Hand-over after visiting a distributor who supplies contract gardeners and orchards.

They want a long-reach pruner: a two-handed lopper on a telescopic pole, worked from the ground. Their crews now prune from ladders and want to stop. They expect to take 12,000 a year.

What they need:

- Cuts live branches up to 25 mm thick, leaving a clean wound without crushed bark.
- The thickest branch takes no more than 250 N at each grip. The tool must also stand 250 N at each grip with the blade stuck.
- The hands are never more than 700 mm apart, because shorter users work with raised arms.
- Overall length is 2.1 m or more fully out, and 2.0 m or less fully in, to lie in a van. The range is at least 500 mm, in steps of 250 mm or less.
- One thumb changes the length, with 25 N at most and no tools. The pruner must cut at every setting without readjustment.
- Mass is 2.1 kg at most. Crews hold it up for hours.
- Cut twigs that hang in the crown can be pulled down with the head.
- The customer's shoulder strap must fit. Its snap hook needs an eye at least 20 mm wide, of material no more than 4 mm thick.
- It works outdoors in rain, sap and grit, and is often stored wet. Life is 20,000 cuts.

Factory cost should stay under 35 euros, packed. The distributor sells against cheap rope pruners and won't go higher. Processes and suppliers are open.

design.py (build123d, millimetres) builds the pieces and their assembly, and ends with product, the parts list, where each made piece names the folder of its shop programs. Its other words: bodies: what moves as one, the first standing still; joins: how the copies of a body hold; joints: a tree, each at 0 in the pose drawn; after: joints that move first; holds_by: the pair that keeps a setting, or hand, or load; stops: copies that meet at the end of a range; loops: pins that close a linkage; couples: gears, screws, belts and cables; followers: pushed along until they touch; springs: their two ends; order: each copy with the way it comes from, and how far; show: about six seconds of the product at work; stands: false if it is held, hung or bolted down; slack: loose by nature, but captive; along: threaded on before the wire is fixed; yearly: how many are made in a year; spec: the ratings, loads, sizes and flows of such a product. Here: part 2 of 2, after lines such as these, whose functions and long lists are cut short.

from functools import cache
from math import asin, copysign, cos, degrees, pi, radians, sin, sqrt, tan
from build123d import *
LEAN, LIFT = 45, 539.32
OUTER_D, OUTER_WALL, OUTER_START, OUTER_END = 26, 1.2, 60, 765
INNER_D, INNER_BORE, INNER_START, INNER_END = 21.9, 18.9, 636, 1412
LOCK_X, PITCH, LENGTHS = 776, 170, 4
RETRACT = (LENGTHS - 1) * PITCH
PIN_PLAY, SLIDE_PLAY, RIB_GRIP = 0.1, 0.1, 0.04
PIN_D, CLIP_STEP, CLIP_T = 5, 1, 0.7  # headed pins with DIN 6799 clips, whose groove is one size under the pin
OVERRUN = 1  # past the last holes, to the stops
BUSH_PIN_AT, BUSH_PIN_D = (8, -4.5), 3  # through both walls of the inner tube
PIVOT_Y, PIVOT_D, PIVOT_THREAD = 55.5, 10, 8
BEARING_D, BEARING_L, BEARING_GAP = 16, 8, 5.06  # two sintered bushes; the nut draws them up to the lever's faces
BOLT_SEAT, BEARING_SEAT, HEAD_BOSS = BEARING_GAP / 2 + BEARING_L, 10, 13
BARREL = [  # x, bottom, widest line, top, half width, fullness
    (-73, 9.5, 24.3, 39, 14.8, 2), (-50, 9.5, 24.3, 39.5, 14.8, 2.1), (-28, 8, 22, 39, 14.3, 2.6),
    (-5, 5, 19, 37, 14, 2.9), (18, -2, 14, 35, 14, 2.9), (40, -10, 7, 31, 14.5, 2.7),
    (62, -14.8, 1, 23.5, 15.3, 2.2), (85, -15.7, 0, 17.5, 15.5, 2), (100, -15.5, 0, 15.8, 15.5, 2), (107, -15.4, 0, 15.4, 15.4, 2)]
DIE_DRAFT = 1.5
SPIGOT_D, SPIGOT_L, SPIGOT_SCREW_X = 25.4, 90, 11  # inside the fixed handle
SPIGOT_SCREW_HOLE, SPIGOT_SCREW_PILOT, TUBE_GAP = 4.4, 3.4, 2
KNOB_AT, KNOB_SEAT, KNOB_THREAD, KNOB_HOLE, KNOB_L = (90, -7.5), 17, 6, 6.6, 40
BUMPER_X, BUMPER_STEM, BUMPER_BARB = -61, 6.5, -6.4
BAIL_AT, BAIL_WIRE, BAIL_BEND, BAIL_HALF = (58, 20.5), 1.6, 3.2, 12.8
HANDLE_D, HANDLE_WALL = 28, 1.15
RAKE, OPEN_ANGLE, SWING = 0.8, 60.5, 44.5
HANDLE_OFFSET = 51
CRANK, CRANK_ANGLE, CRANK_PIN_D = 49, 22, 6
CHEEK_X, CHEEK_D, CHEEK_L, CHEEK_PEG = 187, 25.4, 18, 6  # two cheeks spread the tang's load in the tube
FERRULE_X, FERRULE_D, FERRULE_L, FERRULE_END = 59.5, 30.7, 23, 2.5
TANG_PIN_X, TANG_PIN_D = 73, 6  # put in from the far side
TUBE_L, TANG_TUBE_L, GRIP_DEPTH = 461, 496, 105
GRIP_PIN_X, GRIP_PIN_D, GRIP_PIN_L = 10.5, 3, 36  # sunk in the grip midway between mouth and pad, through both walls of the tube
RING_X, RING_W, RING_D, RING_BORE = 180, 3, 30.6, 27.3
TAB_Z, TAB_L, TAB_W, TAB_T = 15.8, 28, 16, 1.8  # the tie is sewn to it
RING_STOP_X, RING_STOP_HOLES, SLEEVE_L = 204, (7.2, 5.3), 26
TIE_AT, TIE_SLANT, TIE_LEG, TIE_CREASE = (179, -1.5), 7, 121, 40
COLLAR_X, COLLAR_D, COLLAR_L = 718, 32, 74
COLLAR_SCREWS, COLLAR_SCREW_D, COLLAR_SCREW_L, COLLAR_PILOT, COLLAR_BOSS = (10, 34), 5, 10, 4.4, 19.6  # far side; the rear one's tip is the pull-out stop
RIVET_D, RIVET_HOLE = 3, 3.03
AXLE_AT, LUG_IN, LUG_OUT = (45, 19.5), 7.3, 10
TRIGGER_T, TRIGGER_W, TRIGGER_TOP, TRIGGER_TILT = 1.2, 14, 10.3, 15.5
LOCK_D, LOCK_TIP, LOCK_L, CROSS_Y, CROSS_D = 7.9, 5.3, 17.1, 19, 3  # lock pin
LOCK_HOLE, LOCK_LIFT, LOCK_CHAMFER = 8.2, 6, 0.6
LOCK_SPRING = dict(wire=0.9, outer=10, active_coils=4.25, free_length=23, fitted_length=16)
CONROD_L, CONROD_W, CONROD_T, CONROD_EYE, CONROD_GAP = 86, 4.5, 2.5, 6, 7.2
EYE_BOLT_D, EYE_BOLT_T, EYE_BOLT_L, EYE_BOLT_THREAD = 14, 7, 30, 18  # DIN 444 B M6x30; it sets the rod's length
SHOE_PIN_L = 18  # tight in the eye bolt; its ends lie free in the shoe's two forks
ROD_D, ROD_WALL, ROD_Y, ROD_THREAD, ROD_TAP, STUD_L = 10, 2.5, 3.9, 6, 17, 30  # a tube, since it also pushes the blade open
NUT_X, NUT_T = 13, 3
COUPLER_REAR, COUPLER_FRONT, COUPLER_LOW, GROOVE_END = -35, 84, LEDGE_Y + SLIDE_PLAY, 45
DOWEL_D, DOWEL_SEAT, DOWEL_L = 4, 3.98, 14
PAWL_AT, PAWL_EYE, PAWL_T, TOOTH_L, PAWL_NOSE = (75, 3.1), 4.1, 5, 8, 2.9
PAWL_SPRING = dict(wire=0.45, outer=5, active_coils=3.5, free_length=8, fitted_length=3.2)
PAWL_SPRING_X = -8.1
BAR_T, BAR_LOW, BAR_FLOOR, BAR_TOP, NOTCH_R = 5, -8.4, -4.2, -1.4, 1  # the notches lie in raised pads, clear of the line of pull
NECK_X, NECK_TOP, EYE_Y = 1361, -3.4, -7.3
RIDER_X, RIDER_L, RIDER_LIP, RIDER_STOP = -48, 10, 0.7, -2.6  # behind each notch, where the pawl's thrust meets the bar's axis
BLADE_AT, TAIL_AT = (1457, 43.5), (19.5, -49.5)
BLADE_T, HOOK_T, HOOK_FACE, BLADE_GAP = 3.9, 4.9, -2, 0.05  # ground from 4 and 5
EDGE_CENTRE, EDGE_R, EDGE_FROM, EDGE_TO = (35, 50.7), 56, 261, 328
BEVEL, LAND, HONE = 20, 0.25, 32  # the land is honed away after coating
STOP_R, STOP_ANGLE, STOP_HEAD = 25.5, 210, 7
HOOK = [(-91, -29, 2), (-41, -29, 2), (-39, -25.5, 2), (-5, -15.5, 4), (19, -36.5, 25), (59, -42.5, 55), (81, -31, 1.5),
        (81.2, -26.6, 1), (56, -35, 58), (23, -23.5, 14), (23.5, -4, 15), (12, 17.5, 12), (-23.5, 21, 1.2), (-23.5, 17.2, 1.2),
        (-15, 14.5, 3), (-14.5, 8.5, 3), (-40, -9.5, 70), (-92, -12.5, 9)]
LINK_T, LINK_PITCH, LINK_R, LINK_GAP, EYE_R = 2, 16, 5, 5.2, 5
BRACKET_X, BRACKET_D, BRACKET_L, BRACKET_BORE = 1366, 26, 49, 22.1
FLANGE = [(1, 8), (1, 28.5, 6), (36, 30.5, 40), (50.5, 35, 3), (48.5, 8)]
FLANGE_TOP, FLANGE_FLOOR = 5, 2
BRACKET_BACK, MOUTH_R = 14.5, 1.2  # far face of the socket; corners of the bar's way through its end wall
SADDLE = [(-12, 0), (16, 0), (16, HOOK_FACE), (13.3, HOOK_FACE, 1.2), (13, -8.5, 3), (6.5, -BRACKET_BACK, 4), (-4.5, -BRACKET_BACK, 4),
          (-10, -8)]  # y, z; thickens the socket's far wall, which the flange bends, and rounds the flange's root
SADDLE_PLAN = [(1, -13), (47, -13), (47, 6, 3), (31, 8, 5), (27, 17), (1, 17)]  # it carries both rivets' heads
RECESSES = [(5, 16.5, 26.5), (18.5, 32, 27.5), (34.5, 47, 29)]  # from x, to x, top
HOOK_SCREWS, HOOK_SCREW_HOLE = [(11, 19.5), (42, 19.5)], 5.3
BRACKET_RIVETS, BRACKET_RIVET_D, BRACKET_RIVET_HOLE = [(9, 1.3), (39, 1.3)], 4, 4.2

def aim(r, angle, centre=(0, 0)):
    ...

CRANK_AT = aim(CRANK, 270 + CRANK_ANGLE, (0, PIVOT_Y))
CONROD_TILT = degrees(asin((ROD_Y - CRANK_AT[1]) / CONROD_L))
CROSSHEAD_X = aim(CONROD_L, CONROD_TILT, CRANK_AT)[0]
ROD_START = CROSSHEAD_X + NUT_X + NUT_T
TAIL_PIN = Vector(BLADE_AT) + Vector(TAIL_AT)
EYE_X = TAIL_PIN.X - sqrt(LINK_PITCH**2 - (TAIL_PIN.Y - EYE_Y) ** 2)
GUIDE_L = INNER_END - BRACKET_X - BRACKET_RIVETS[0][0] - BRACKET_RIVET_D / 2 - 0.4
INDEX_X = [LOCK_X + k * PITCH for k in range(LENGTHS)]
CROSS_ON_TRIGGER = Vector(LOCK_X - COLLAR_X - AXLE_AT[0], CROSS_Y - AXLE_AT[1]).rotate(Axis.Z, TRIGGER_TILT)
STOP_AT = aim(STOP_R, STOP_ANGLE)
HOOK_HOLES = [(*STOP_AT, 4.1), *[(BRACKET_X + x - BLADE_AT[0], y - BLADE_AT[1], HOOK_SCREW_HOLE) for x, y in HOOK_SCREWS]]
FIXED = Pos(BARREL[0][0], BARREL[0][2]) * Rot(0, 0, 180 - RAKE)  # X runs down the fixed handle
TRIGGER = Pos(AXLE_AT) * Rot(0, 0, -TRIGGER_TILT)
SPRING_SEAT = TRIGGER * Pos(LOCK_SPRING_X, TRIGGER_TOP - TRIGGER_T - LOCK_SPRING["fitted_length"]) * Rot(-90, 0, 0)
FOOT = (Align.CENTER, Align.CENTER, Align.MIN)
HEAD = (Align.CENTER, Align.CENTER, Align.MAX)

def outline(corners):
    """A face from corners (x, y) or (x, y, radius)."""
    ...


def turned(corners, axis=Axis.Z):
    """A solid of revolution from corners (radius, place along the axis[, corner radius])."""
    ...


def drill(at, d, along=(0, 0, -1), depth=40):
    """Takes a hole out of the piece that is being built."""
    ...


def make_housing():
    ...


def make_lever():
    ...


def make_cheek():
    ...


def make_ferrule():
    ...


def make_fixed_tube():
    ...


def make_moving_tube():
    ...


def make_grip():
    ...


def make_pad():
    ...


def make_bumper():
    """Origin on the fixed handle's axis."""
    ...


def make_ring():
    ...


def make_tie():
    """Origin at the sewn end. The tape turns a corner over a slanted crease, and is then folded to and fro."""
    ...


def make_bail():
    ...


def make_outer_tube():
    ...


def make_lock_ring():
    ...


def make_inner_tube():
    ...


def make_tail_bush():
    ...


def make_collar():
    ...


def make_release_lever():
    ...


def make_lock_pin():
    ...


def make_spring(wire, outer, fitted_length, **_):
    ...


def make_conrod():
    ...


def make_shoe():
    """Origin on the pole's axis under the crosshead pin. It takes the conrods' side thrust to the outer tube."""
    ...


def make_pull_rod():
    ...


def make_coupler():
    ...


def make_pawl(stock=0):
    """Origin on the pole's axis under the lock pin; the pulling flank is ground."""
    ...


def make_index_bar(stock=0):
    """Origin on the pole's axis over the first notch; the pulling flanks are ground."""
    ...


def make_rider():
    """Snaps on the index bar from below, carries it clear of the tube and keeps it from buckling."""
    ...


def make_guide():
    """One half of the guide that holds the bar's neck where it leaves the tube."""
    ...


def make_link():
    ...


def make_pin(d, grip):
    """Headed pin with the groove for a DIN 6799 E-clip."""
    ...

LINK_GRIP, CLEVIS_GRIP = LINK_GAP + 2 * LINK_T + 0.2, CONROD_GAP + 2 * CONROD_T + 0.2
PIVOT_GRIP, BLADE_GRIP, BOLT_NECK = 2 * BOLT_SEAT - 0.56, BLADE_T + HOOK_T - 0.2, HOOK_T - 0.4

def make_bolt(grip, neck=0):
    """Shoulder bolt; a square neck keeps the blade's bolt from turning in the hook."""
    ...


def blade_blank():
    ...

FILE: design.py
def make_blade():
    width, honed = (BLADE_T + 1) / tan(radians(BEVEL)), LAND / (tan(radians(HONE)) - tan(radians(BEVEL)))
    with BuildPart() as blade:
        add(blade_blank())
        with BuildSketch(Plane(EDGE_CENTRE, x_dir=aim(1, EDGE_FROM), z_dir=aim(1, EDGE_FROM - 90))):
            Polygon((EDGE_R + 0.5, -0.5 * tan(radians(HONE))), (EDGE_R + 0.5, LAND + BLADE_T + 1), (EDGE_R - width, LAND + BLADE_T + 1),
                    (EDGE_R - honed, honed * tan(radians(HONE))), align=None)
        revolve(axis=Axis(EDGE_CENTRE, (0, 0, 1)), revolution_arc=EDGE_TO - EDGE_FROM + 10, mode=Mode.SUBTRACT)
        drill((0, 0, 10), PIVOT_D)
        drill((*TAIL_AT, 10), PIN_D + PIN_PLAY)
    return blade.part

def make_hook():
    with BuildPart() as hook:
        extrude(outline(HOOK), -HOOK_T)
        with BuildSketch():  # for the bolt's square neck
            RectangleRounded(PIVOT_D + 0.3, PIVOT_D + 0.3, 0.5)
        extrude(amount=-HOOK_T, mode=Mode.SUBTRACT)
        for x, y, d in HOOK_HOLES:
            drill((x, y, 10), d)
    return hook.part


def bracket_core():
    """The socket as cast, and the mouth that the index bar passes."""
    depth = INNER_END - BRACKET_X - 0.3
    with BuildPart() as core:
        add(turned([(0, -1), (BRACKET_BORE / 2 - 0.3, -1), (BRACKET_BORE / 2 - 1.3, depth), (0, depth)], Axis.X))
        with BuildSketch(Plane.YZ.offset(depth)), Locations(((BAR_TOP + BAR_LOW - 0.4) / 2, 0)):
            RectangleRounded(BAR_TOP - BAR_LOW + 1.2, BAR_T + 1.2, MOUTH_R)
        extrude(amount=4.5, taper=DIE_DRAFT)
    return core.part


def bracket_casting():
    r = BRACKET_D / 2
    with BuildPart() as bracket:
        extrude(outline(FLANGE), FLANGE_TOP, taper=3)
        extrude(outline(FLANGE), HOOK_FACE, taper=3)
        for x0, x1, top in RECESSES:
            with BuildSketch(Plane.XY.offset(FLANGE_FLOOR)), Locations(((x0 + x1) / 2, (r + 1 + top) / 2)):
                RectangleRounded(x1 - x0, top - r - 1, 2)
            extrude(amount=4, taper=-5, mode=Mode.SUBTRACT)
        fillet(bracket.edges().filter_by_position(Axis.Z, FLANGE_FLOOR - 0.01, FLANGE_FLOOR + 0.01), 0.6)
        add(turned([(0, 0), (r, 0, 1), (r, BRACKET_L - 0.4, 1.5), (0, BRACKET_L + 0.2)], Axis.X))
        with BuildPart():
            extrude(Plane.YZ * outline(SADDLE), BRACKET_L, (1, 0, 0))
            extrude(outline(SADDLE_PLAN), -BRACKET_BACK - 1, taper=3, mode=Mode.INTERSECT)
        add(bracket_core(), mode=Mode.SUBTRACT)
    return bracket.part


def make_bracket():
    with BuildPart() as bracket:
        add(bracket_casting())
        drill((0, 0, 0), BRACKET_BORE, (1, 0, 0), INNER_END - BRACKET_X)
        for at in HOOK_SCREWS:
            drill((*at, 20), HOOK_SCREW_HOLE)
        for at in BRACKET_RIVETS:
            drill((*at, 20), BRACKET_RIVET_HOLE)
    return bracket.part


# Bought parts

def dome(d, height):
    with BuildPart() as head:
        with BuildSketch(Plane.XZ):
            with BuildLine():
                TangentArc((0, height), (d / 2, 0), tangent=(1, 0))
                Polyline((d / 2, 0), (0, 0), (0, height))
            make_face()
        revolve(axis=Axis.Z)
    return head.part


def make_rivet(d, grip):
    with BuildPart() as rivet:
        Cylinder(d / 2, grip, align=HEAD)
        with Locations(Pos(), Pos(0, 0, -grip) * Rot(180, 0, 0)):
            add(dome(1.75 * d, 0.6 * d))
    return rivet.part


def make_screw(d, length, head_d, head_h, key, round_head=False):
    with BuildPart() as screw:
        add(turned([(0, 0), (head_d / 2, 0), (head_d / 2, head_h, 0.8 * head_h if round_head else 0.1 * d), (0, head_h)]))
        Cylinder(d / 2, length, align=HEAD)
        with BuildSketch(Plane.XY.offset(head_h)):
            RegularPolygon(key / 2, 6, major_radius=False)
        extrude(amount=-0.55 * head_h, mode=Mode.SUBTRACT)
    return screw.part


def make_nut(d, flats, hexagon, height):
    with BuildPart() as nut:
        with BuildSketch():
            RegularPolygon(flats / 2, 6, major_radius=False)
        extrude(amount=hexagon)
        add(turned([(0, 0), (0.47 * flats, 0), (0.47 * flats, height, 0.1 * flats), (0, height)]))
        Hole(d / 2)
    return nut.part


def make_washer():
    with BuildPart() as washer:
        Cylinder(8, 1.6, align=FOOT)
        Hole(4.2)
    return washer.part


def make_dowel(d, length, bore=0):
    """With a bore, a spring pin as fitted: its slit and its larger free size are left out"""
    with BuildPart() as dowel:
        Cylinder(d / 2, length, align=FOOT)
        chamfer(dowel.edges().filter_by(GeomType.CIRCLE), 0.1 * d)
        if bore:
            Hole(bore / 2)
    return dowel.part

def make_grooved_pin(d, length):
    """As fitted: the three ridges on its middle third are drawn as a band"""
    with BuildPart() as pin:
        add(make_dowel(d, length))
        with Locations((0, 0, length / 2)):
            Cylinder(d / 2 + 0.05, length / 3)
    return pin.part


def make_clip(pin):
    groove = pin - CLIP_STEP
    with BuildPart() as clip:
        with BuildSketch():
            Circle(groove + 0.5)
            Circle(groove / 2, mode=Mode.SUBTRACT)
            with Locations((groove, 0)):
                Rectangle(2 * groove, 0.84 * groove, mode=Mode.SUBTRACT)
        extrude(amount=CLIP_T)
    return clip.part


def make_eye_bolt():
    with BuildPart() as bolt:
        Sphere(EYE_BOLT_D / 2)
        Box(EYE_BOLT_D + 1, EYE_BOLT_D + 1, EYE_BOLT_T, mode=Mode.INTERSECT)
        Cylinder(ROD_THREAD / 2, EYE_BOLT_L, rotation=(0, 90, 0), align=FOOT)
        drill((0, 0, 10), CRANK_PIN_D + 0.03)
    return bolt.part


def make_bearing():
    with BuildPart() as bush:
        Cylinder(BEARING_D / 2 + 0.02, BEARING_L, align=FOOT)
        Hole(PIVOT_D / 2)
        chamfer(bush.edges().filter_by(GeomType.CIRCLE), 0.3)
    return bush.part


def make_stud():
    with BuildPart() as stud:
        Cylinder(ROD_THREAD / 2, STUD_L, align=HEAD)
    return stud.part


def make_knob_screw():
    with BuildPart() as knob:
        add(turned([(0, 0), (6, 0), (6, 2), (9, 3), (9, 11, 1.5), (0, 11)]))
        with PolarLocations(12.5, 6):
            Hole(4.5)
        Cylinder(KNOB_THREAD / 2, KNOB_L, align=HEAD)
    return knob.part


def make_sleeve_nut():
    with BuildPart() as nut:
        add(dome(16, 3))
        Cylinder(3.5, SLEEVE_L, align=HEAD)
        drill((0, 0, 15 - SLEEVE_L), 5)
        with BuildSketch(Plane.XY.offset(3)):
            RegularPolygon(2, 6, major_radius=False)
        extrude(amount=-2.5, mode=Mode.SUBTRACT)
    return nut.part


POLE = Pos(0, 0, LIFT) * Rot(0, -LEAN, 0) * Rot(90, 0, 0)


def at(x, y=0, z=0):
    return list((POLE * Pos(x, y, z)).position)


def way(x, y, z=0):
    return list(Vector(at(x, y, z)) - POLE.position)


if __name__ == "__main__":
    flip, upright = Rot(180, 0, 0), Rot(-90, 0, 0)
    fixed = POLE * FIXED
    lever = POLE * Pos(0, PIVOT_Y) * Rot(0, 0, 180 + OPEN_ANGLE)
    moving = lever * Pos(0, HANDLE_OFFSET)
    grips = [fixed * Pos(TUBE_L + TUBE_GAP - GRIP_DEPTH, 0) * flip, moving * Pos(FERRULE_X + FERRULE_END + TANG_TUBE_L - GRIP_DEPTH, 0)]
    collar, coupler, bracket, head = (POLE * Pos(*xy) for xy in ((COLLAR_X, 0), (LOCK_X, 0), (BRACKET_X, 0), BLADE_AT))
    crank, crosshead = POLE * Pos(CRANK_AT) * Rot(0, 0, CONROD_TILT), POLE * Pos(CROSSHEAD_X, ROD_Y)
    link = POLE * Pos((TAIL_PIN + Vector(EYE_X, EYE_Y)) / 2) * Rot(0, 0, degrees(asin((TAIL_PIN.Y - EYE_Y) / LINK_PITCH)))
    link_ends = [link * Pos(side * LINK_PITCH / 2, 0, LINK_GRIP / 2 - 0.05) for side in (-1, 1)]
    grip, pad, cheek, plate, link_pin, clip, washer = make_grip(), make_pad(), make_cheek(), make_link(), make_pin(PIN_D, LINK_GRIP), make_clip(PIN_D), make_washer()
    nut, hook_screw, hook_nut = make_nut(8, 13, 6.8, 9.2), make_screw(5, 16, 8.5, 5, 4), make_nut(5, 8, 4.7, 6.2)
    bracket_rivet, collar_screw = make_rivet(BRACKET_RIVET_D, BRACKET_D / 2 + BRACKET_BACK), make_screw(COLLAR_SCREW_D, COLLAR_SCREW_L, 9.5, 2.75, 3, True)
    bearing, conrod, rider, guide, grip_pin = make_bearing(), make_conrod(), make_rider(), make_guide(), make_dowel(GRIP_PIN_D + 0.05, GRIP_PIN_L, 1.8)
    hook_back, blade_top = HOOK_FACE - HOOK_T, HOOK_FACE + BLADE_GAP + BLADE_T
    assembly = Compound(children=[
        POLE * make_housing(),  # Housing-1
        fixed * Pos(TUBE_GAP, 0) * make_fixed_tube(),  # Fixed handle tube-1
        fixed * Pos(SPIGOT_SCREW_X, 0, -HANDLE_D / 2) * flip * make_screw(4.2, 9.5, 8, 3.5, 2.5, True),  # Handle screw-1
        fixed * Pos(RING_X + RING_W / 2, 0) * make_ring(),  # Tie ring-1
        fixed * Pos(*TIE_AT, -TAB_Z) * Rot(0, 0, 180 - TIE_SLANT) * flip * make_tie(),  # Handle tie-1
        fixed * Pos(RING_STOP_X + TUBE_GAP, -HANDLE_D / 2) * Rot(90, 0, 0) * make_sleeve_nut(),  # Sleeve nut-1
        fixed * Pos(RING_STOP_X + TUBE_GAP, HANDLE_D / 2) * upright * make_screw(5, 12, 12, 2.2, 3, True),  # Sleeve screw-1
        *[place * grip for place in grips],  # Grip
        *[place * pad for place in grips],  # Grip pad
        *[place * Pos(GRIP_PIN_X, -GRIP_PIN_L / 2) * upright * grip_pin for place in grips],  # Grip pin
        POLE * Pos(BUMPER_X, BARREL[0][2]) * make_bumper(),  # Bumper-1
        POLE * Pos(BAIL_AT) * make_bail(),  # Strap bail-1
        POLE * Pos(*KNOB_AT, KNOB_SEAT) * make_knob_screw(),  # Knob screw-1
        *[POLE * Pos(0, PIVOT_Y, z) * bearing for z in (BEARING_GAP / 2, -BOLT_SEAT)],  # Pivot bush
        POLE * Pos(0, PIVOT_Y, -BOLT_SEAT) * flip * make_bolt(PIVOT_GRIP),  # Pivot bolt-1
        POLE * Pos(0, PIVOT_Y, BOLT_SEAT) * washer,  # Pivot washer-1
        POLE * Pos(0, PIVOT_Y, BOLT_SEAT + 1.6) * nut,  # Pivot nut-1
        lever * make_lever(),  # Lever plate-1
        moving * Pos(FERRULE_X, 0) * make_ferrule(),  # Ferrule-1
        moving * Pos(FERRULE_X + FERRULE_END, 0) * make_moving_tube(),  # Moving handle tube-1
        moving * Pos(TANG_PIN_X, 0, -16.2) * make_dowel(TANG_PIN_D + 0.05, 30, 3.6),  # Tang pin-1
        *[moving * Pos(CHEEK_X, 0) * side * cheek for side in (Pos(), flip)],  # Tang cheek
        *[crank * Pos(CONROD_L / 2, 0, z) * conrod for z in (CONROD_GAP / 2, -CONROD_GAP / 2 - CONROD_T)],  # Conrod
        crank * Pos(0, 0, 0.1 - CLEVIS_GRIP / 2) * flip * make_pin(CRANK_PIN_D, CLEVIS_GRIP),  # Clevis pin-1
        crank * Pos(0, 0, CLEVIS_GRIP / 2 + 0.12) * Rot(0, 0, 90) * make_clip(CRANK_PIN_D),  # Clevis clip-1
        POLE * Pos(CROSSHEAD_X, 0) * make_shoe(),  # Crosshead shoe-1
        crosshead * Pos(0, 0, -SHOE_PIN_L / 2) * make_grooved_pin(CRANK_PIN_D, SHOE_PIN_L),  # Crosshead pin-1
        crosshead * make_eye_bolt(),  # Eye bolt-1
        crosshead * Pos(NUT_X, 0) * Rot(0, 90, 0) * make_nut(ROD_THREAD, 10, NUT_T - 0.4, NUT_T),  # Rod nut-1
        POLE * Pos(ROD_START, ROD_Y) * make_pull_rod(),  # Pull rod-1
        coupler * Pos(COUPLER_REAR + STUD_L / 2, ROD_Y) * Rot(0, 90, 0) * make_stud(),  # Rod stud-1
        coupler * make_coupler(),  # Coupler-1
        coupler * Pos(*PAWL_AT, -DOWEL_L / 2) * make_dowel(DOWEL_D, DOWEL_L),  # Coupler dowel-1
        coupler * make_pawl(),  # Pawl-1
        coupler * Pos(PAWL_SPRING_X, PAWL_NOSE - PAWL_SPRING["fitted_length"]) * upright * make_spring(**PAWL_SPRING),  # Pawl spring-1
        coupler * make_index_bar(),  # Index bar-1
        *[POLE * Pos(x + RIDER_X, 0) * rider for x in INDEX_X],  # Bar rider
        *[POLE * Pos(INNER_END - 0.2 - GUIDE_L / 2, 0) * Rot(0, angle, 0) * guide for angle in (0, 180)],  # Neck guide
        POLE * Pos(OUTER_START, 0) * make_outer_tube(),  # Outer tube-1
        collar * make_collar(),  # Collar-1
        *[collar * Pos(x, 0, -COLLAR_BOSS) * flip * collar_screw for x in COLLAR_SCREWS],  # Collar screw
        POLE * Pos(OUTER_END, 0) * make_lock_ring(),  # Lock ring-1
        collar * TRIGGER * make_release_lever(),  # Release lever-1
        collar * Pos(*AXLE_AT, LUG_OUT + 0.05) * make_rivet(RIVET_D, 2 * LUG_OUT + 0.1),  # Axle rivet-1
        collar * SPRING_SEAT * make_spring(**LOCK_SPRING),  # Lock spring-1
        coupler * Pos(0, LOCK_TIP) * upright * make_lock_pin(),  # Lock pin-1
        coupler * Pos(0, CROSS_Y, -7) * make_dowel(CROSS_D + 0.05, 14, 1.8),  # Cross pin-1
        POLE * Pos(INNER_START, 0) * make_inner_tube(),  # Inner tube-1
        POLE * Pos(INNER_START, 0) * make_tail_bush(),  # Tail bush-1
        POLE * Pos(INNER_START, 0) * Pos(*BUSH_PIN_AT, -10) * make_dowel(BUSH_PIN_D + 0.05, 20, 1.8),  # Bush pin-1
        bracket * make_bracket(),  # Bracket-1
        *[bracket * Pos(x, y, BRACKET_D / 2) * bracket_rivet for x, y in BRACKET_RIVETS],  # Bracket rivet
        head * Pos(0, 0, HOOK_FACE) * make_hook(),  # Hook-1
        *[bracket * Pos(x, y, FLANGE_FLOOR) * hook_screw for x, y in HOOK_SCREWS],  # Hook screw
        *[bracket * Pos(x, y, hook_back) * flip * hook_nut for x, y in HOOK_SCREWS],  # Hook nut
        head * Pos(*STOP_AT, HOOK_FACE) * make_screw(4, 12, STOP_HEAD, 4, 3),  # Stop screw-1
        head * Pos(*STOP_AT, hook_back) * flip * make_nut(4, 7, 3.2, 5),  # Stop nut-1
        head * Pos(0, 0, HOOK_FACE + BLADE_GAP) * make_blade(),  # Blade-1
        head * Pos(0, 0, hook_back) * flip * make_bolt(BLADE_GRIP, BOLT_NECK),  # Blade bolt-1
        head * Pos(0, 0, blade_top) * washer,  # Blade washer-1
        head * Pos(0, 0, blade_top + 1.6) * nut,  # Blade nut-1
        *[link * Pos(0, 0, z) * plate for z in (LINK_GAP / 2, -LINK_GAP / 2 - LINK_T)],  # Link
        *[place * link_pin for place in link_ends],  # Link pin
        *[place * Pos(0, 0, -LINK_GRIP - CLIP_T - 0.02) * Rot(0, 0, 90) * clip for place in link_ends],  # Link clip
    ])

AHEAD, BACK, UP, DOWN, NEAR, FAR = way(1, 0), way(-1, 0), way(0, 1), way(0, -1), way(0, 0, 1), way(0, 0, -1)
DOWN_FIXED, DOWN_MOVING = way(*aim(1, 180 - RAKE)), way(*aim(1, 180 + OPEN_ANGLE))
RED, ALUMINIUM, PLATED, BLACK = "#d41c24", "anodised aluminium", "zinc steel", "blackened steel"
RIDERS = [f"Bar rider-{k + 1}" for k in range(LENGTHS)]
CONRODS_DOWN = {f"Conrod-{k}": way(0, ROD_Y - CRANK_AT[1]) for k in (1, 2)}  # they swing down about the crosshead pin


def made(folder, material, finish, **more):
    return {"folder": folder, "material": material, "finish": finish, **more}


def put(copies, side=None, travel=30, **more):
    return {"put": copies.split(", "), **({"from": side, "travel": travel} if side else {}), **more}


product = {
    "name": "Telescopic pole lopper",
    "yearly": 12000,
    "stands": False,
    "pieces": {
        "Housing": made("housing", "aluminium A380", RED + " paint"),
        "Fixed handle tube": made("fixed_tube", "aluminium 7075-T6", ALUMINIUM),  # both handles are seamless drawn tube
        "Moving handle tube": made("moving_tube", "aluminium 7075-T6", ALUMINIUM),
        "Grip": made("grip", "PP", RED + " plastic"),
        "Grip pad": made("grip_pad", "TPE", "black rubber"),
        "Ferrule": made("ferrule", "PP", RED + " plastic"),
        "Tang cheek": made("cheek", "PA6-GF30", "black plastic"),
        "Lever plate": made("lever", "steel C45", PLATED),
        "Pivot bolt": made("pivot_bolt", "bolt steel 23MnB4", PLATED),
        "Bumper": made("bumper", "rubber EPDM", "black rubber"),
        "Strap bail": made("bail", "stainless spring steel 301", "stainless steel"),
        "Tie ring": made("tie_ring", "TPE", "black rubber"),
        "Handle tie": made("tie", "fabric", "black fabric"),  # hooks on one face, loops on the other
        "Outer tube": made("outer_tube", "aluminium 6061-T6", ALUMINIUM),
        "Inner tube": made("inner_tube", "aluminium 6061-T6", ALUMINIUM),
        "Tail bush": made("tail_bush", "acetal (POM)", "black plastic"),
        "Collar": made("collar", "PA6-GF30", "#c4343c plastic"),
        "Lock ring": made("lock_ring", "structural steel S355", PLATED),
        "Release lever": made("release_lever", "steel DC01", PLATED),
        "Lock pin": made("lock_pin", "case-hardening steel 16MnCr5", BLACK),
        "Lock spring": made("lock_spring", "spring steel", BLACK),
        "Conrod": made("conrod", "steel C45", PLATED),
        "Crosshead shoe": made("shoe", "acetal (POM)", "black plastic"),
        "Pull rod": made("pull_rod", "aluminium 6061-T6", "aluminium"),
        "Clevis pin": made("clevis_pin", "bolt steel 23MnB4", PLATED),
        "Coupler": made("coupler", "zinc", "zinc"),
        "Pawl": made("pawl", "alloy steel 42CrMo4", PLATED),
        "Pawl spring": made("pawl_spring", "stainless spring steel 301", "stainless steel"),
        "Index bar": made("index_bar", "wear steel 450 HB", BLACK),  # zinc plated and passivated black
        "Bar rider": made("rider", "acetal (POM)", "black plastic"),
        "Neck guide": made("guide", "acetal (POM)", "black plastic"),
        "Link": made("link", "steel C45", BLACK),
        "Link pin": made("link_pin", "bolt steel 23MnB4", PLATED),
        "Bracket": made("bracket", "aluminium A380", "aluminium"),
        "Hook": made("hook", "alloy steel 42CrMo4", "#303034 paint"),
        "Blade": made("blade", "tool steel O1", "#202022 paint"),
        "Blade bolt": made("blade_bolt", "bolt steel 23MnB4", PLATED),
        "Eye bolt": {"bought": "eye bolt DIN 444 B M6x30, 8.8", "material": "steel", "finish": PLATED, "grams": 9,
                     "threads": [{"male": True, "d": ROD_THREAD, "pitch": 1, "from": [EYE_BOLT_L - EYE_BOLT_THREAD, 0, 0], "to": [EYE_BOLT_L, 0, 0]}]},
        "Knob screw": {"bought": "fluted knob screw M6x40, nylon head 18 across", "material": "steel", "finish": "black plastic", "grams": 11,
                       "threads": [{"male": True, "d": KNOB_THREAD, "pitch": 1, "from": [0, 0, 0], "to": [0, 0, -KNOB_L]}]},
        "Collar screw": {"bought": "thread-forming button head screw DIN 7500 M5x10", "material": "steel", "finish": PLATED, "grams": 2.4,
                         "threads": [{"male": True, "d": COLLAR_SCREW_D, "pitch": -0.8, "from": [0, 0, 0], "to": [0, 0, -COLLAR_SCREW_L]}]},
        "Pivot bush": {"bought": "sintered bronze bush ISO 2795 10x16x8", "material": "sintered bronze", "finish": "bronze", "grams": 6.5},
        "Sleeve nut": {"bought": "sleeve nut M5x26, truss head 16", "material": "steel", "finish": PLATED, "grams": 8,
                       "threads": [{"male": False, "d": 5, "pitch": 0.8, "from": [0, 0, -SLEEVE_L], "to": [0, 0, 15 - SLEEVE_L]}]},
        "Sleeve screw": {"bought": "truss head socket screw M5x12", "material": "steel", "finish": PLATED, "grams": 4,
                         "threads": [{"male": True, "d": 5, "pitch": 0.8, "from": [0, 0, 0], "to": [0, 0, -12]}]},
        "Handle screw": {"bought": "TAPPING 4.2x9.5"},
        "Pivot washer": {"bought": "ISO7089 M8"},
        "Pivot nut": {"bought": "ISO7040 M8"},
        "Blade washer": {"bought": "ISO7089 M8", "finish": BLACK},
        "Blade nut": {"bought": "ISO7040 M8", "finish": BLACK},
        "Hook screw": {"bought": "ISO4762 M5x16", "finish": BLACK},
        "Hook nut": {"bought": "ISO7040 M5"},
        "Stop screw": {"bought": "ISO4762 M4x12", "finish": BLACK},
        "Stop nut": {"bought": "ISO10511 M4"},
        "Rod nut": {"bought": "ISO4035 M6"},
        "Rod stud": {"bought": "ROD M6x30"},
        "Crosshead pin": {"bought": "centre-grooved pin ISO 8742 6x18, hardened", "material": "hardened steel", "finish": "steel", "grams": 4},
        "Grip pin": {"bought": "spring pin ISO 8752 3x36", "material": "spring steel", "finish": BLACK, "grams": 1.2},
        "Bush pin": {"bought": "spring pin ISO 8752 3x20", "material": "spring steel", "finish": BLACK, "grams": 0.7},
        "Tang pin": {"bought": "spring pin ISO 8752 6x30", "material": "spring steel", "finish": BLACK, "grams": 4},
        "Coupler dowel": {"bought": "hardened dowel pin ISO 8734 4x14", "material": "hardened steel", "finish": "steel", "grams": 1.4},
        "Cross pin": {"bought": "spring pin ISO 8752 3x14", "material": "spring steel", "finish": BLACK, "grams": 0.5},
        "Link clip": {"bought": "DIN6799 4"},
        "Clevis clip": {"bought": "DIN6799 5"},
        "Axle rivet": {"bought": "RIVET 3x20.1"},  # semi-tubular, clinched lightly across the lugs; drawn solid
        "Bracket rivet": {"bought": "RIVET 4x27.5"},  # semi-tubular, clinched lightly across the tube; drawn solid
    },
    "bodies": {
        "frame": ["Housing-1"],
        "handle": ["Lever plate-1", "Ferrule-1", "Moving handle tube-1", "Tang pin-1", "Tang cheek-1", "Tang cheek-2", "Grip-2", "Grip pad-2", "Grip pin-2"],
        "rod": ["Conrod-1", "Clevis pin-1", "Clevis clip-1"],
        "far rod": ["Conrod-2"],
        "coupler": ["Coupler-1", "Coupler dowel-1", "Pawl spring-1", "Rod stud-1", "Pull rod-1", "Rod nut-1", "Eye bolt-1", "Crosshead shoe-1", "Crosshead pin-1"],
        "pawl": ["Pawl-1"],
        "trigger": ["Release lever-1"],
        "lock pin": ["Lock pin-1", "Cross pin-1"],
        "pole": ["Inner tube-1", "Tail bush-1", "Bush pin-1", "Bracket-1", "Bracket rivet-1", "Bracket rivet-2", "Neck guide-1", "Neck guide-2", "Hook-1",
                 "Hook screw-1", "Hook screw-2", "Hook nut-1", "Hook nut-2", "Stop screw-1", "Stop nut-1", "Blade bolt-1", "Blade washer-1", "Blade nut-1"],
        "bar": ["Index bar-1", *RIDERS],
        "link": ["Link-1", "Link-2", "Link pin-1", "Link pin-2", "Link clip-1", "Link clip-2"],
        "blade": ["Blade-1"],
        "bail": ["Strap bail-1"],
    },

    "joins": [
        ["Grip pin-1", "Fixed handle tube-1", "press"], ["Grip pin-2", "Moving handle tube-1", "press"],
        ["Grip pad-1", "Grip-1", "overmould"], ["Grip pad-2", "Grip-2", "overmould"],
        ["Collar-1", "Outer tube-1", "press"], ["Lock ring-1", "Collar-1", "press"],  # six ribs centre them; two screws hold the collar
        ["Fixed handle tube-1", "Housing-1", "press"],
        ["Pivot bush-1", "Housing-1", "press"], ["Pivot bush-2", "Housing-1", "press"],
        ["Tie ring-1", "Fixed handle tube-1", "press"], ["Handle tie-1", "Tie ring-1", "sew"],
        ["Bumper-1", "Housing-1", "snap"], *[[rider, "Index bar-1", "snap"] for rider in RIDERS],
        ["Tang pin-1", "Lever plate-1", "press"], ["Cross pin-1", "Lock pin-1", "press"], ["Bush pin-1", "Inner tube-1", "press"],
        ["Coupler dowel-1", "Coupler-1", "press"], ["Crosshead pin-1", "Eye bolt-1", "press"],
    ],
    "joints": [
        {"name": "cut", "type": "hinge", "on": "frame", "moves": "handle", "at": at(0, PIVOT_Y), "axis": FAR, "range": [0, SWING], "holds_by": "hand"},
        *[{"name": rod, "type": "hinge", "on": "handle", "moves": rod, "at": at(*CRANK_AT), "axis": NEAR} for rod in ("rod", "far rod")],
        {"name": "pull", "type": "slide", "on": "frame", "moves": "coupler", "at": at(CROSSHEAD_X, ROD_Y), "axis": BACK},
        {"name": "pawl", "type": "hinge", "on": "coupler", "moves": "pawl", "at": at(LOCK_X + PAWL_AT[0], PAWL_AT[1]), "axis": FAR, "range": [0, 2.6]},
        {"name": "release", "type": "hinge", "on": "frame", "moves": "trigger", "at": at(COLLAR_X + AXLE_AT[0], AXLE_AT[1]), "axis": NEAR},
        {"name": "unlock", "type": "slide", "on": "frame", "moves": "lock pin", "at": at(LOCK_X, CROSS_Y), "axis": UP, "range": [0, LOCK_LIFT]},
        # set with the handles open; it locks only at the four index holes
        {"name": "extend", "type": "slide", "on": "frame", "moves": "pole", "at": at(LOCK_X), "axis": AHEAD, "range": [-RETRACT - OVERRUN, OVERRUN],
         "after": {"unlock": LOCK_LIFT}, "holds_by": ["Inner tube-1", "Lock pin-1"]},
        {"name": "bar", "type": "slide", "on": "pole", "moves": "bar", "at": at(LOCK_X, EYE_Y), "axis": BACK},
        {"name": "link", "type": "hinge", "on": "bar", "moves": "link", "at": at(EYE_X, EYE_Y), "axis": NEAR},
        {"name": "blade", "type": "hinge", "on": "pole", "moves": "blade", "at": at(*BLADE_AT), "axis": FAR},
        {"name": "bail", "type": "hinge", "on": "frame", "moves": "bail", "at": at(*BAIL_AT), "axis": FAR, "slack": True},
    ],
    "loops": [
        *[{"between": [rod, "coupler"], "at": at(CROSSHEAD_X, ROD_Y), "axis": NEAR} for rod in ("rod", "far rod")],
        {"between": ["link", "blade"], "at": at(*TAIL_PIN), "axis": NEAR},
        {"between": ["trigger", "lock pin"], "type": "slot", "at": at(LOCK_X, CROSS_Y), "axis": NEAR,
         "along": way(*CROSS_ON_TRIGGER.rotate(Axis.Z, -TRIGGER_TILT).normalized())},
    ],
    "followers": [{"joint": "pawl", "between": ["Pawl-1", "Lock pin-1"], "toward": 1}],
    # a dog coupling, not gears: the tooth stands in a notch with 1.4 of backlash, and lets go while the lock pin is up
    "couples": [{"follows": "bar", "drive": "pull", "ratio": 1, "between": ["Index bar-1", "Pawl-1"]}],
    "stops": [
        {"joint": "cut", "at": 0, "between": ["Lever plate-1", "Housing-1"]},
        {"joint": "cut", "at": SWING, "between": ["Ferrule-1", "Bumper-1"]},
        {"joint": "unlock", "at": 0, "between": ["Lock pin-1", "Pawl-1"]},
        {"joint": "unlock", "at": LOCK_LIFT, "between": ["Release lever-1", "Collar-1"]},
        {"joint": "extend", "at": OVERRUN, "between": ["Tail bush-1", "Collar screw-1"]},
        {"joint": "extend", "at": -RETRACT - OVERRUN, "between": ["Tail bush-1", "Knob screw-1"]},
    ],
    "springs": [
        {"copy": "Lock spring-1", "from": ["frame", at(*(Pos(COLLAR_X, 0) * SPRING_SEAT).position)],
         "to": ["trigger", at(*(Pos(COLLAR_X, 0) * SPRING_SEAT * Pos(0, 0, LOCK_SPRING["fitted_length"])).position)]},
        {"copy": "Pawl spring-1", "from": ["coupler", at(LOCK_X + PAWL_SPRING_X, PAWL_NOSE - PAWL_SPRING["fitted_length"])],
         "to": ["pawl", at(LOCK_X + PAWL_SPRING_X, PAWL_NOSE)]},
    ],
    "order": [
        {"group": "coupler", "steps": [
            put("Coupler-1"), put("Pawl spring-1", UP), put("Pawl-1", UP), put("Coupler dowel-1", NEAR), put("Rod stud-1", BACK), put("Pull rod-1", BACK)]},
        {"group": "drive", "steps": [
            put("Index bar-1"), put("Bracket-1", BACK, 830), put("Neck guide-1", path=[way(-48, 0), way(0, 0, 20)]), put("Neck guide-2", path=[way(-48, 0), way(0, 0, -20)]),
            put(", ".join(RIDERS), DOWN), put("@coupler", UP)]},
        {"group": "tubes", "steps": [put("Collar-1"), put("Lock ring-1", BACK, 80), put("Inner tube-1", AHEAD, 200)]},
        {"group": "release", "steps": [put("Release lever-1"), put("Lock pin-1", DOWN), put("Cross pin-1", NEAR)]},
        {"group": "head", "steps": [
            put("Hook-1"), put("Stop screw-1", NEAR), put("Stop nut-1", FAR), put("Blade bolt-1", FAR), put("Blade-1", NEAR),
            put("Blade washer-1", NEAR), put("Blade nut-1", NEAR)]},
        {"group": "rod end", "steps": [
            put("Eye bolt-1"), put("Crosshead pin-1", NEAR), put("Conrod-1", NEAR), put("Conrod-2", FAR), put("Crosshead shoe-1", AHEAD, 40), put("Rod nut-1", AHEAD)]},
        {"group": "pole", "steps": [
            put("@drive"), put("@tubes", BACK, 1550), put("Bracket rivet-1, Bracket rivet-2", NEAR, 40), put("Tail bush-1", BACK, 750), put("Bush pin-1", NEAR),
            put("@rod end", BACK),
            # a setting pin holds the lock ring's hole in line with the collar's until the screws are in
            put("Outer tube-1", BACK, 880, aside=CONRODS_DOWN), put("Collar screw-1, Collar screw-2", FAR),
            put("Lock spring-1", way(*aim(1, 90 - TRIGGER_TILT))), put("@release", UP), put("Axle rivet-1", NEAR),
            put("@head", FAR), put("Hook screw-1, Hook screw-2", NEAR), put("Hook nut-1, Hook nut-2", FAR),
            put("Link-1", NEAR), put("Link pin-1, Link pin-2", NEAR), put("Link-2", FAR), put("Link clip-1, Link clip-2", DOWN, 15)]},
        # the pads are moulded onto the grips, not put on
        {"group": "grip 1", "steps": [put("Grip-1"), put("Grip pad-1", UP)]},
        {"group": "grip 2", "steps": [put("Grip-2"), put("Grip pad-2", way(*aim(1, 270 + OPEN_ANGLE)))]},
        {"group": "handle", "steps": [
            put("Lever plate-1"), put("Ferrule-1", DOWN_MOVING, 150), put("Tang cheek-1", NEAR), put("Tang cheek-2", FAR),
            put("Moving handle tube-1", DOWN_MOVING, 150), put("Tang pin-1", FAR, 40), put("@grip 2", DOWN_MOVING, 120),
            put("Grip pin-2", way(*aim(1, 90 + OPEN_ANGLE)), 45)]},
        {"group": "tie", "steps": [put("Tie ring-1"), put("Handle tie-1", FAR)]},
        {"group": "housing", "steps": [put("Housing-1"), put("Bumper-1", DOWN), put("Strap bail-1", in_place="opened")]},
        put("@pole"), put("@housing", BACK, 110, aside=CONRODS_DOWN), put("Knob screw-1", NEAR, 45),
        put("@handle", DOWN, 90), put("Pivot bush-1", NEAR), put("Pivot bush-2", FAR), put("Pivot bolt-1", FAR, 45), put("Pivot washer-1", NEAR), put("Pivot nut-1", NEAR),
        put("Clevis pin-1", FAR), put("Clevis clip-1", DOWN),
        put("Fixed handle tube-1", DOWN_FIXED, 100), put("Handle screw-1", FAR), put("@tie", DOWN_FIXED, 500),
        put("Sleeve nut-1", way(*aim(1, 90 - RAKE)), 40), put("Sleeve screw-1", way(*aim(1, 270 - RAKE))), put("@grip 1", DOWN_FIXED, 120),
        put("Grip pin-1", way(*aim(1, 270 - RAKE)), 45),
    ],
    "show": [
        {"move": {"cut": SWING}, "seconds": 1}, {"move": {"cut": 0}, "seconds": 0.8},
        {"move": {"unlock": LOCK_LIFT}, "seconds": 0.4}, {"move": {"extend": -RETRACT}, "seconds": 1.5}, {"move": {"unlock": 0}, "seconds": 0.4},
        {"move": {"cut": SWING}, "seconds": 1}, {"move": {"cut": 0}, "seconds": 0.8},
    ],
    "spec": {
        "grams": 2100,
        "work": [{"drive": "cut", "by": "arm", "out": "blade", "travel": 38, "newtons": 110000}],
        "loads": [{"joint": "cut", "newtons": 250}],
    },
}
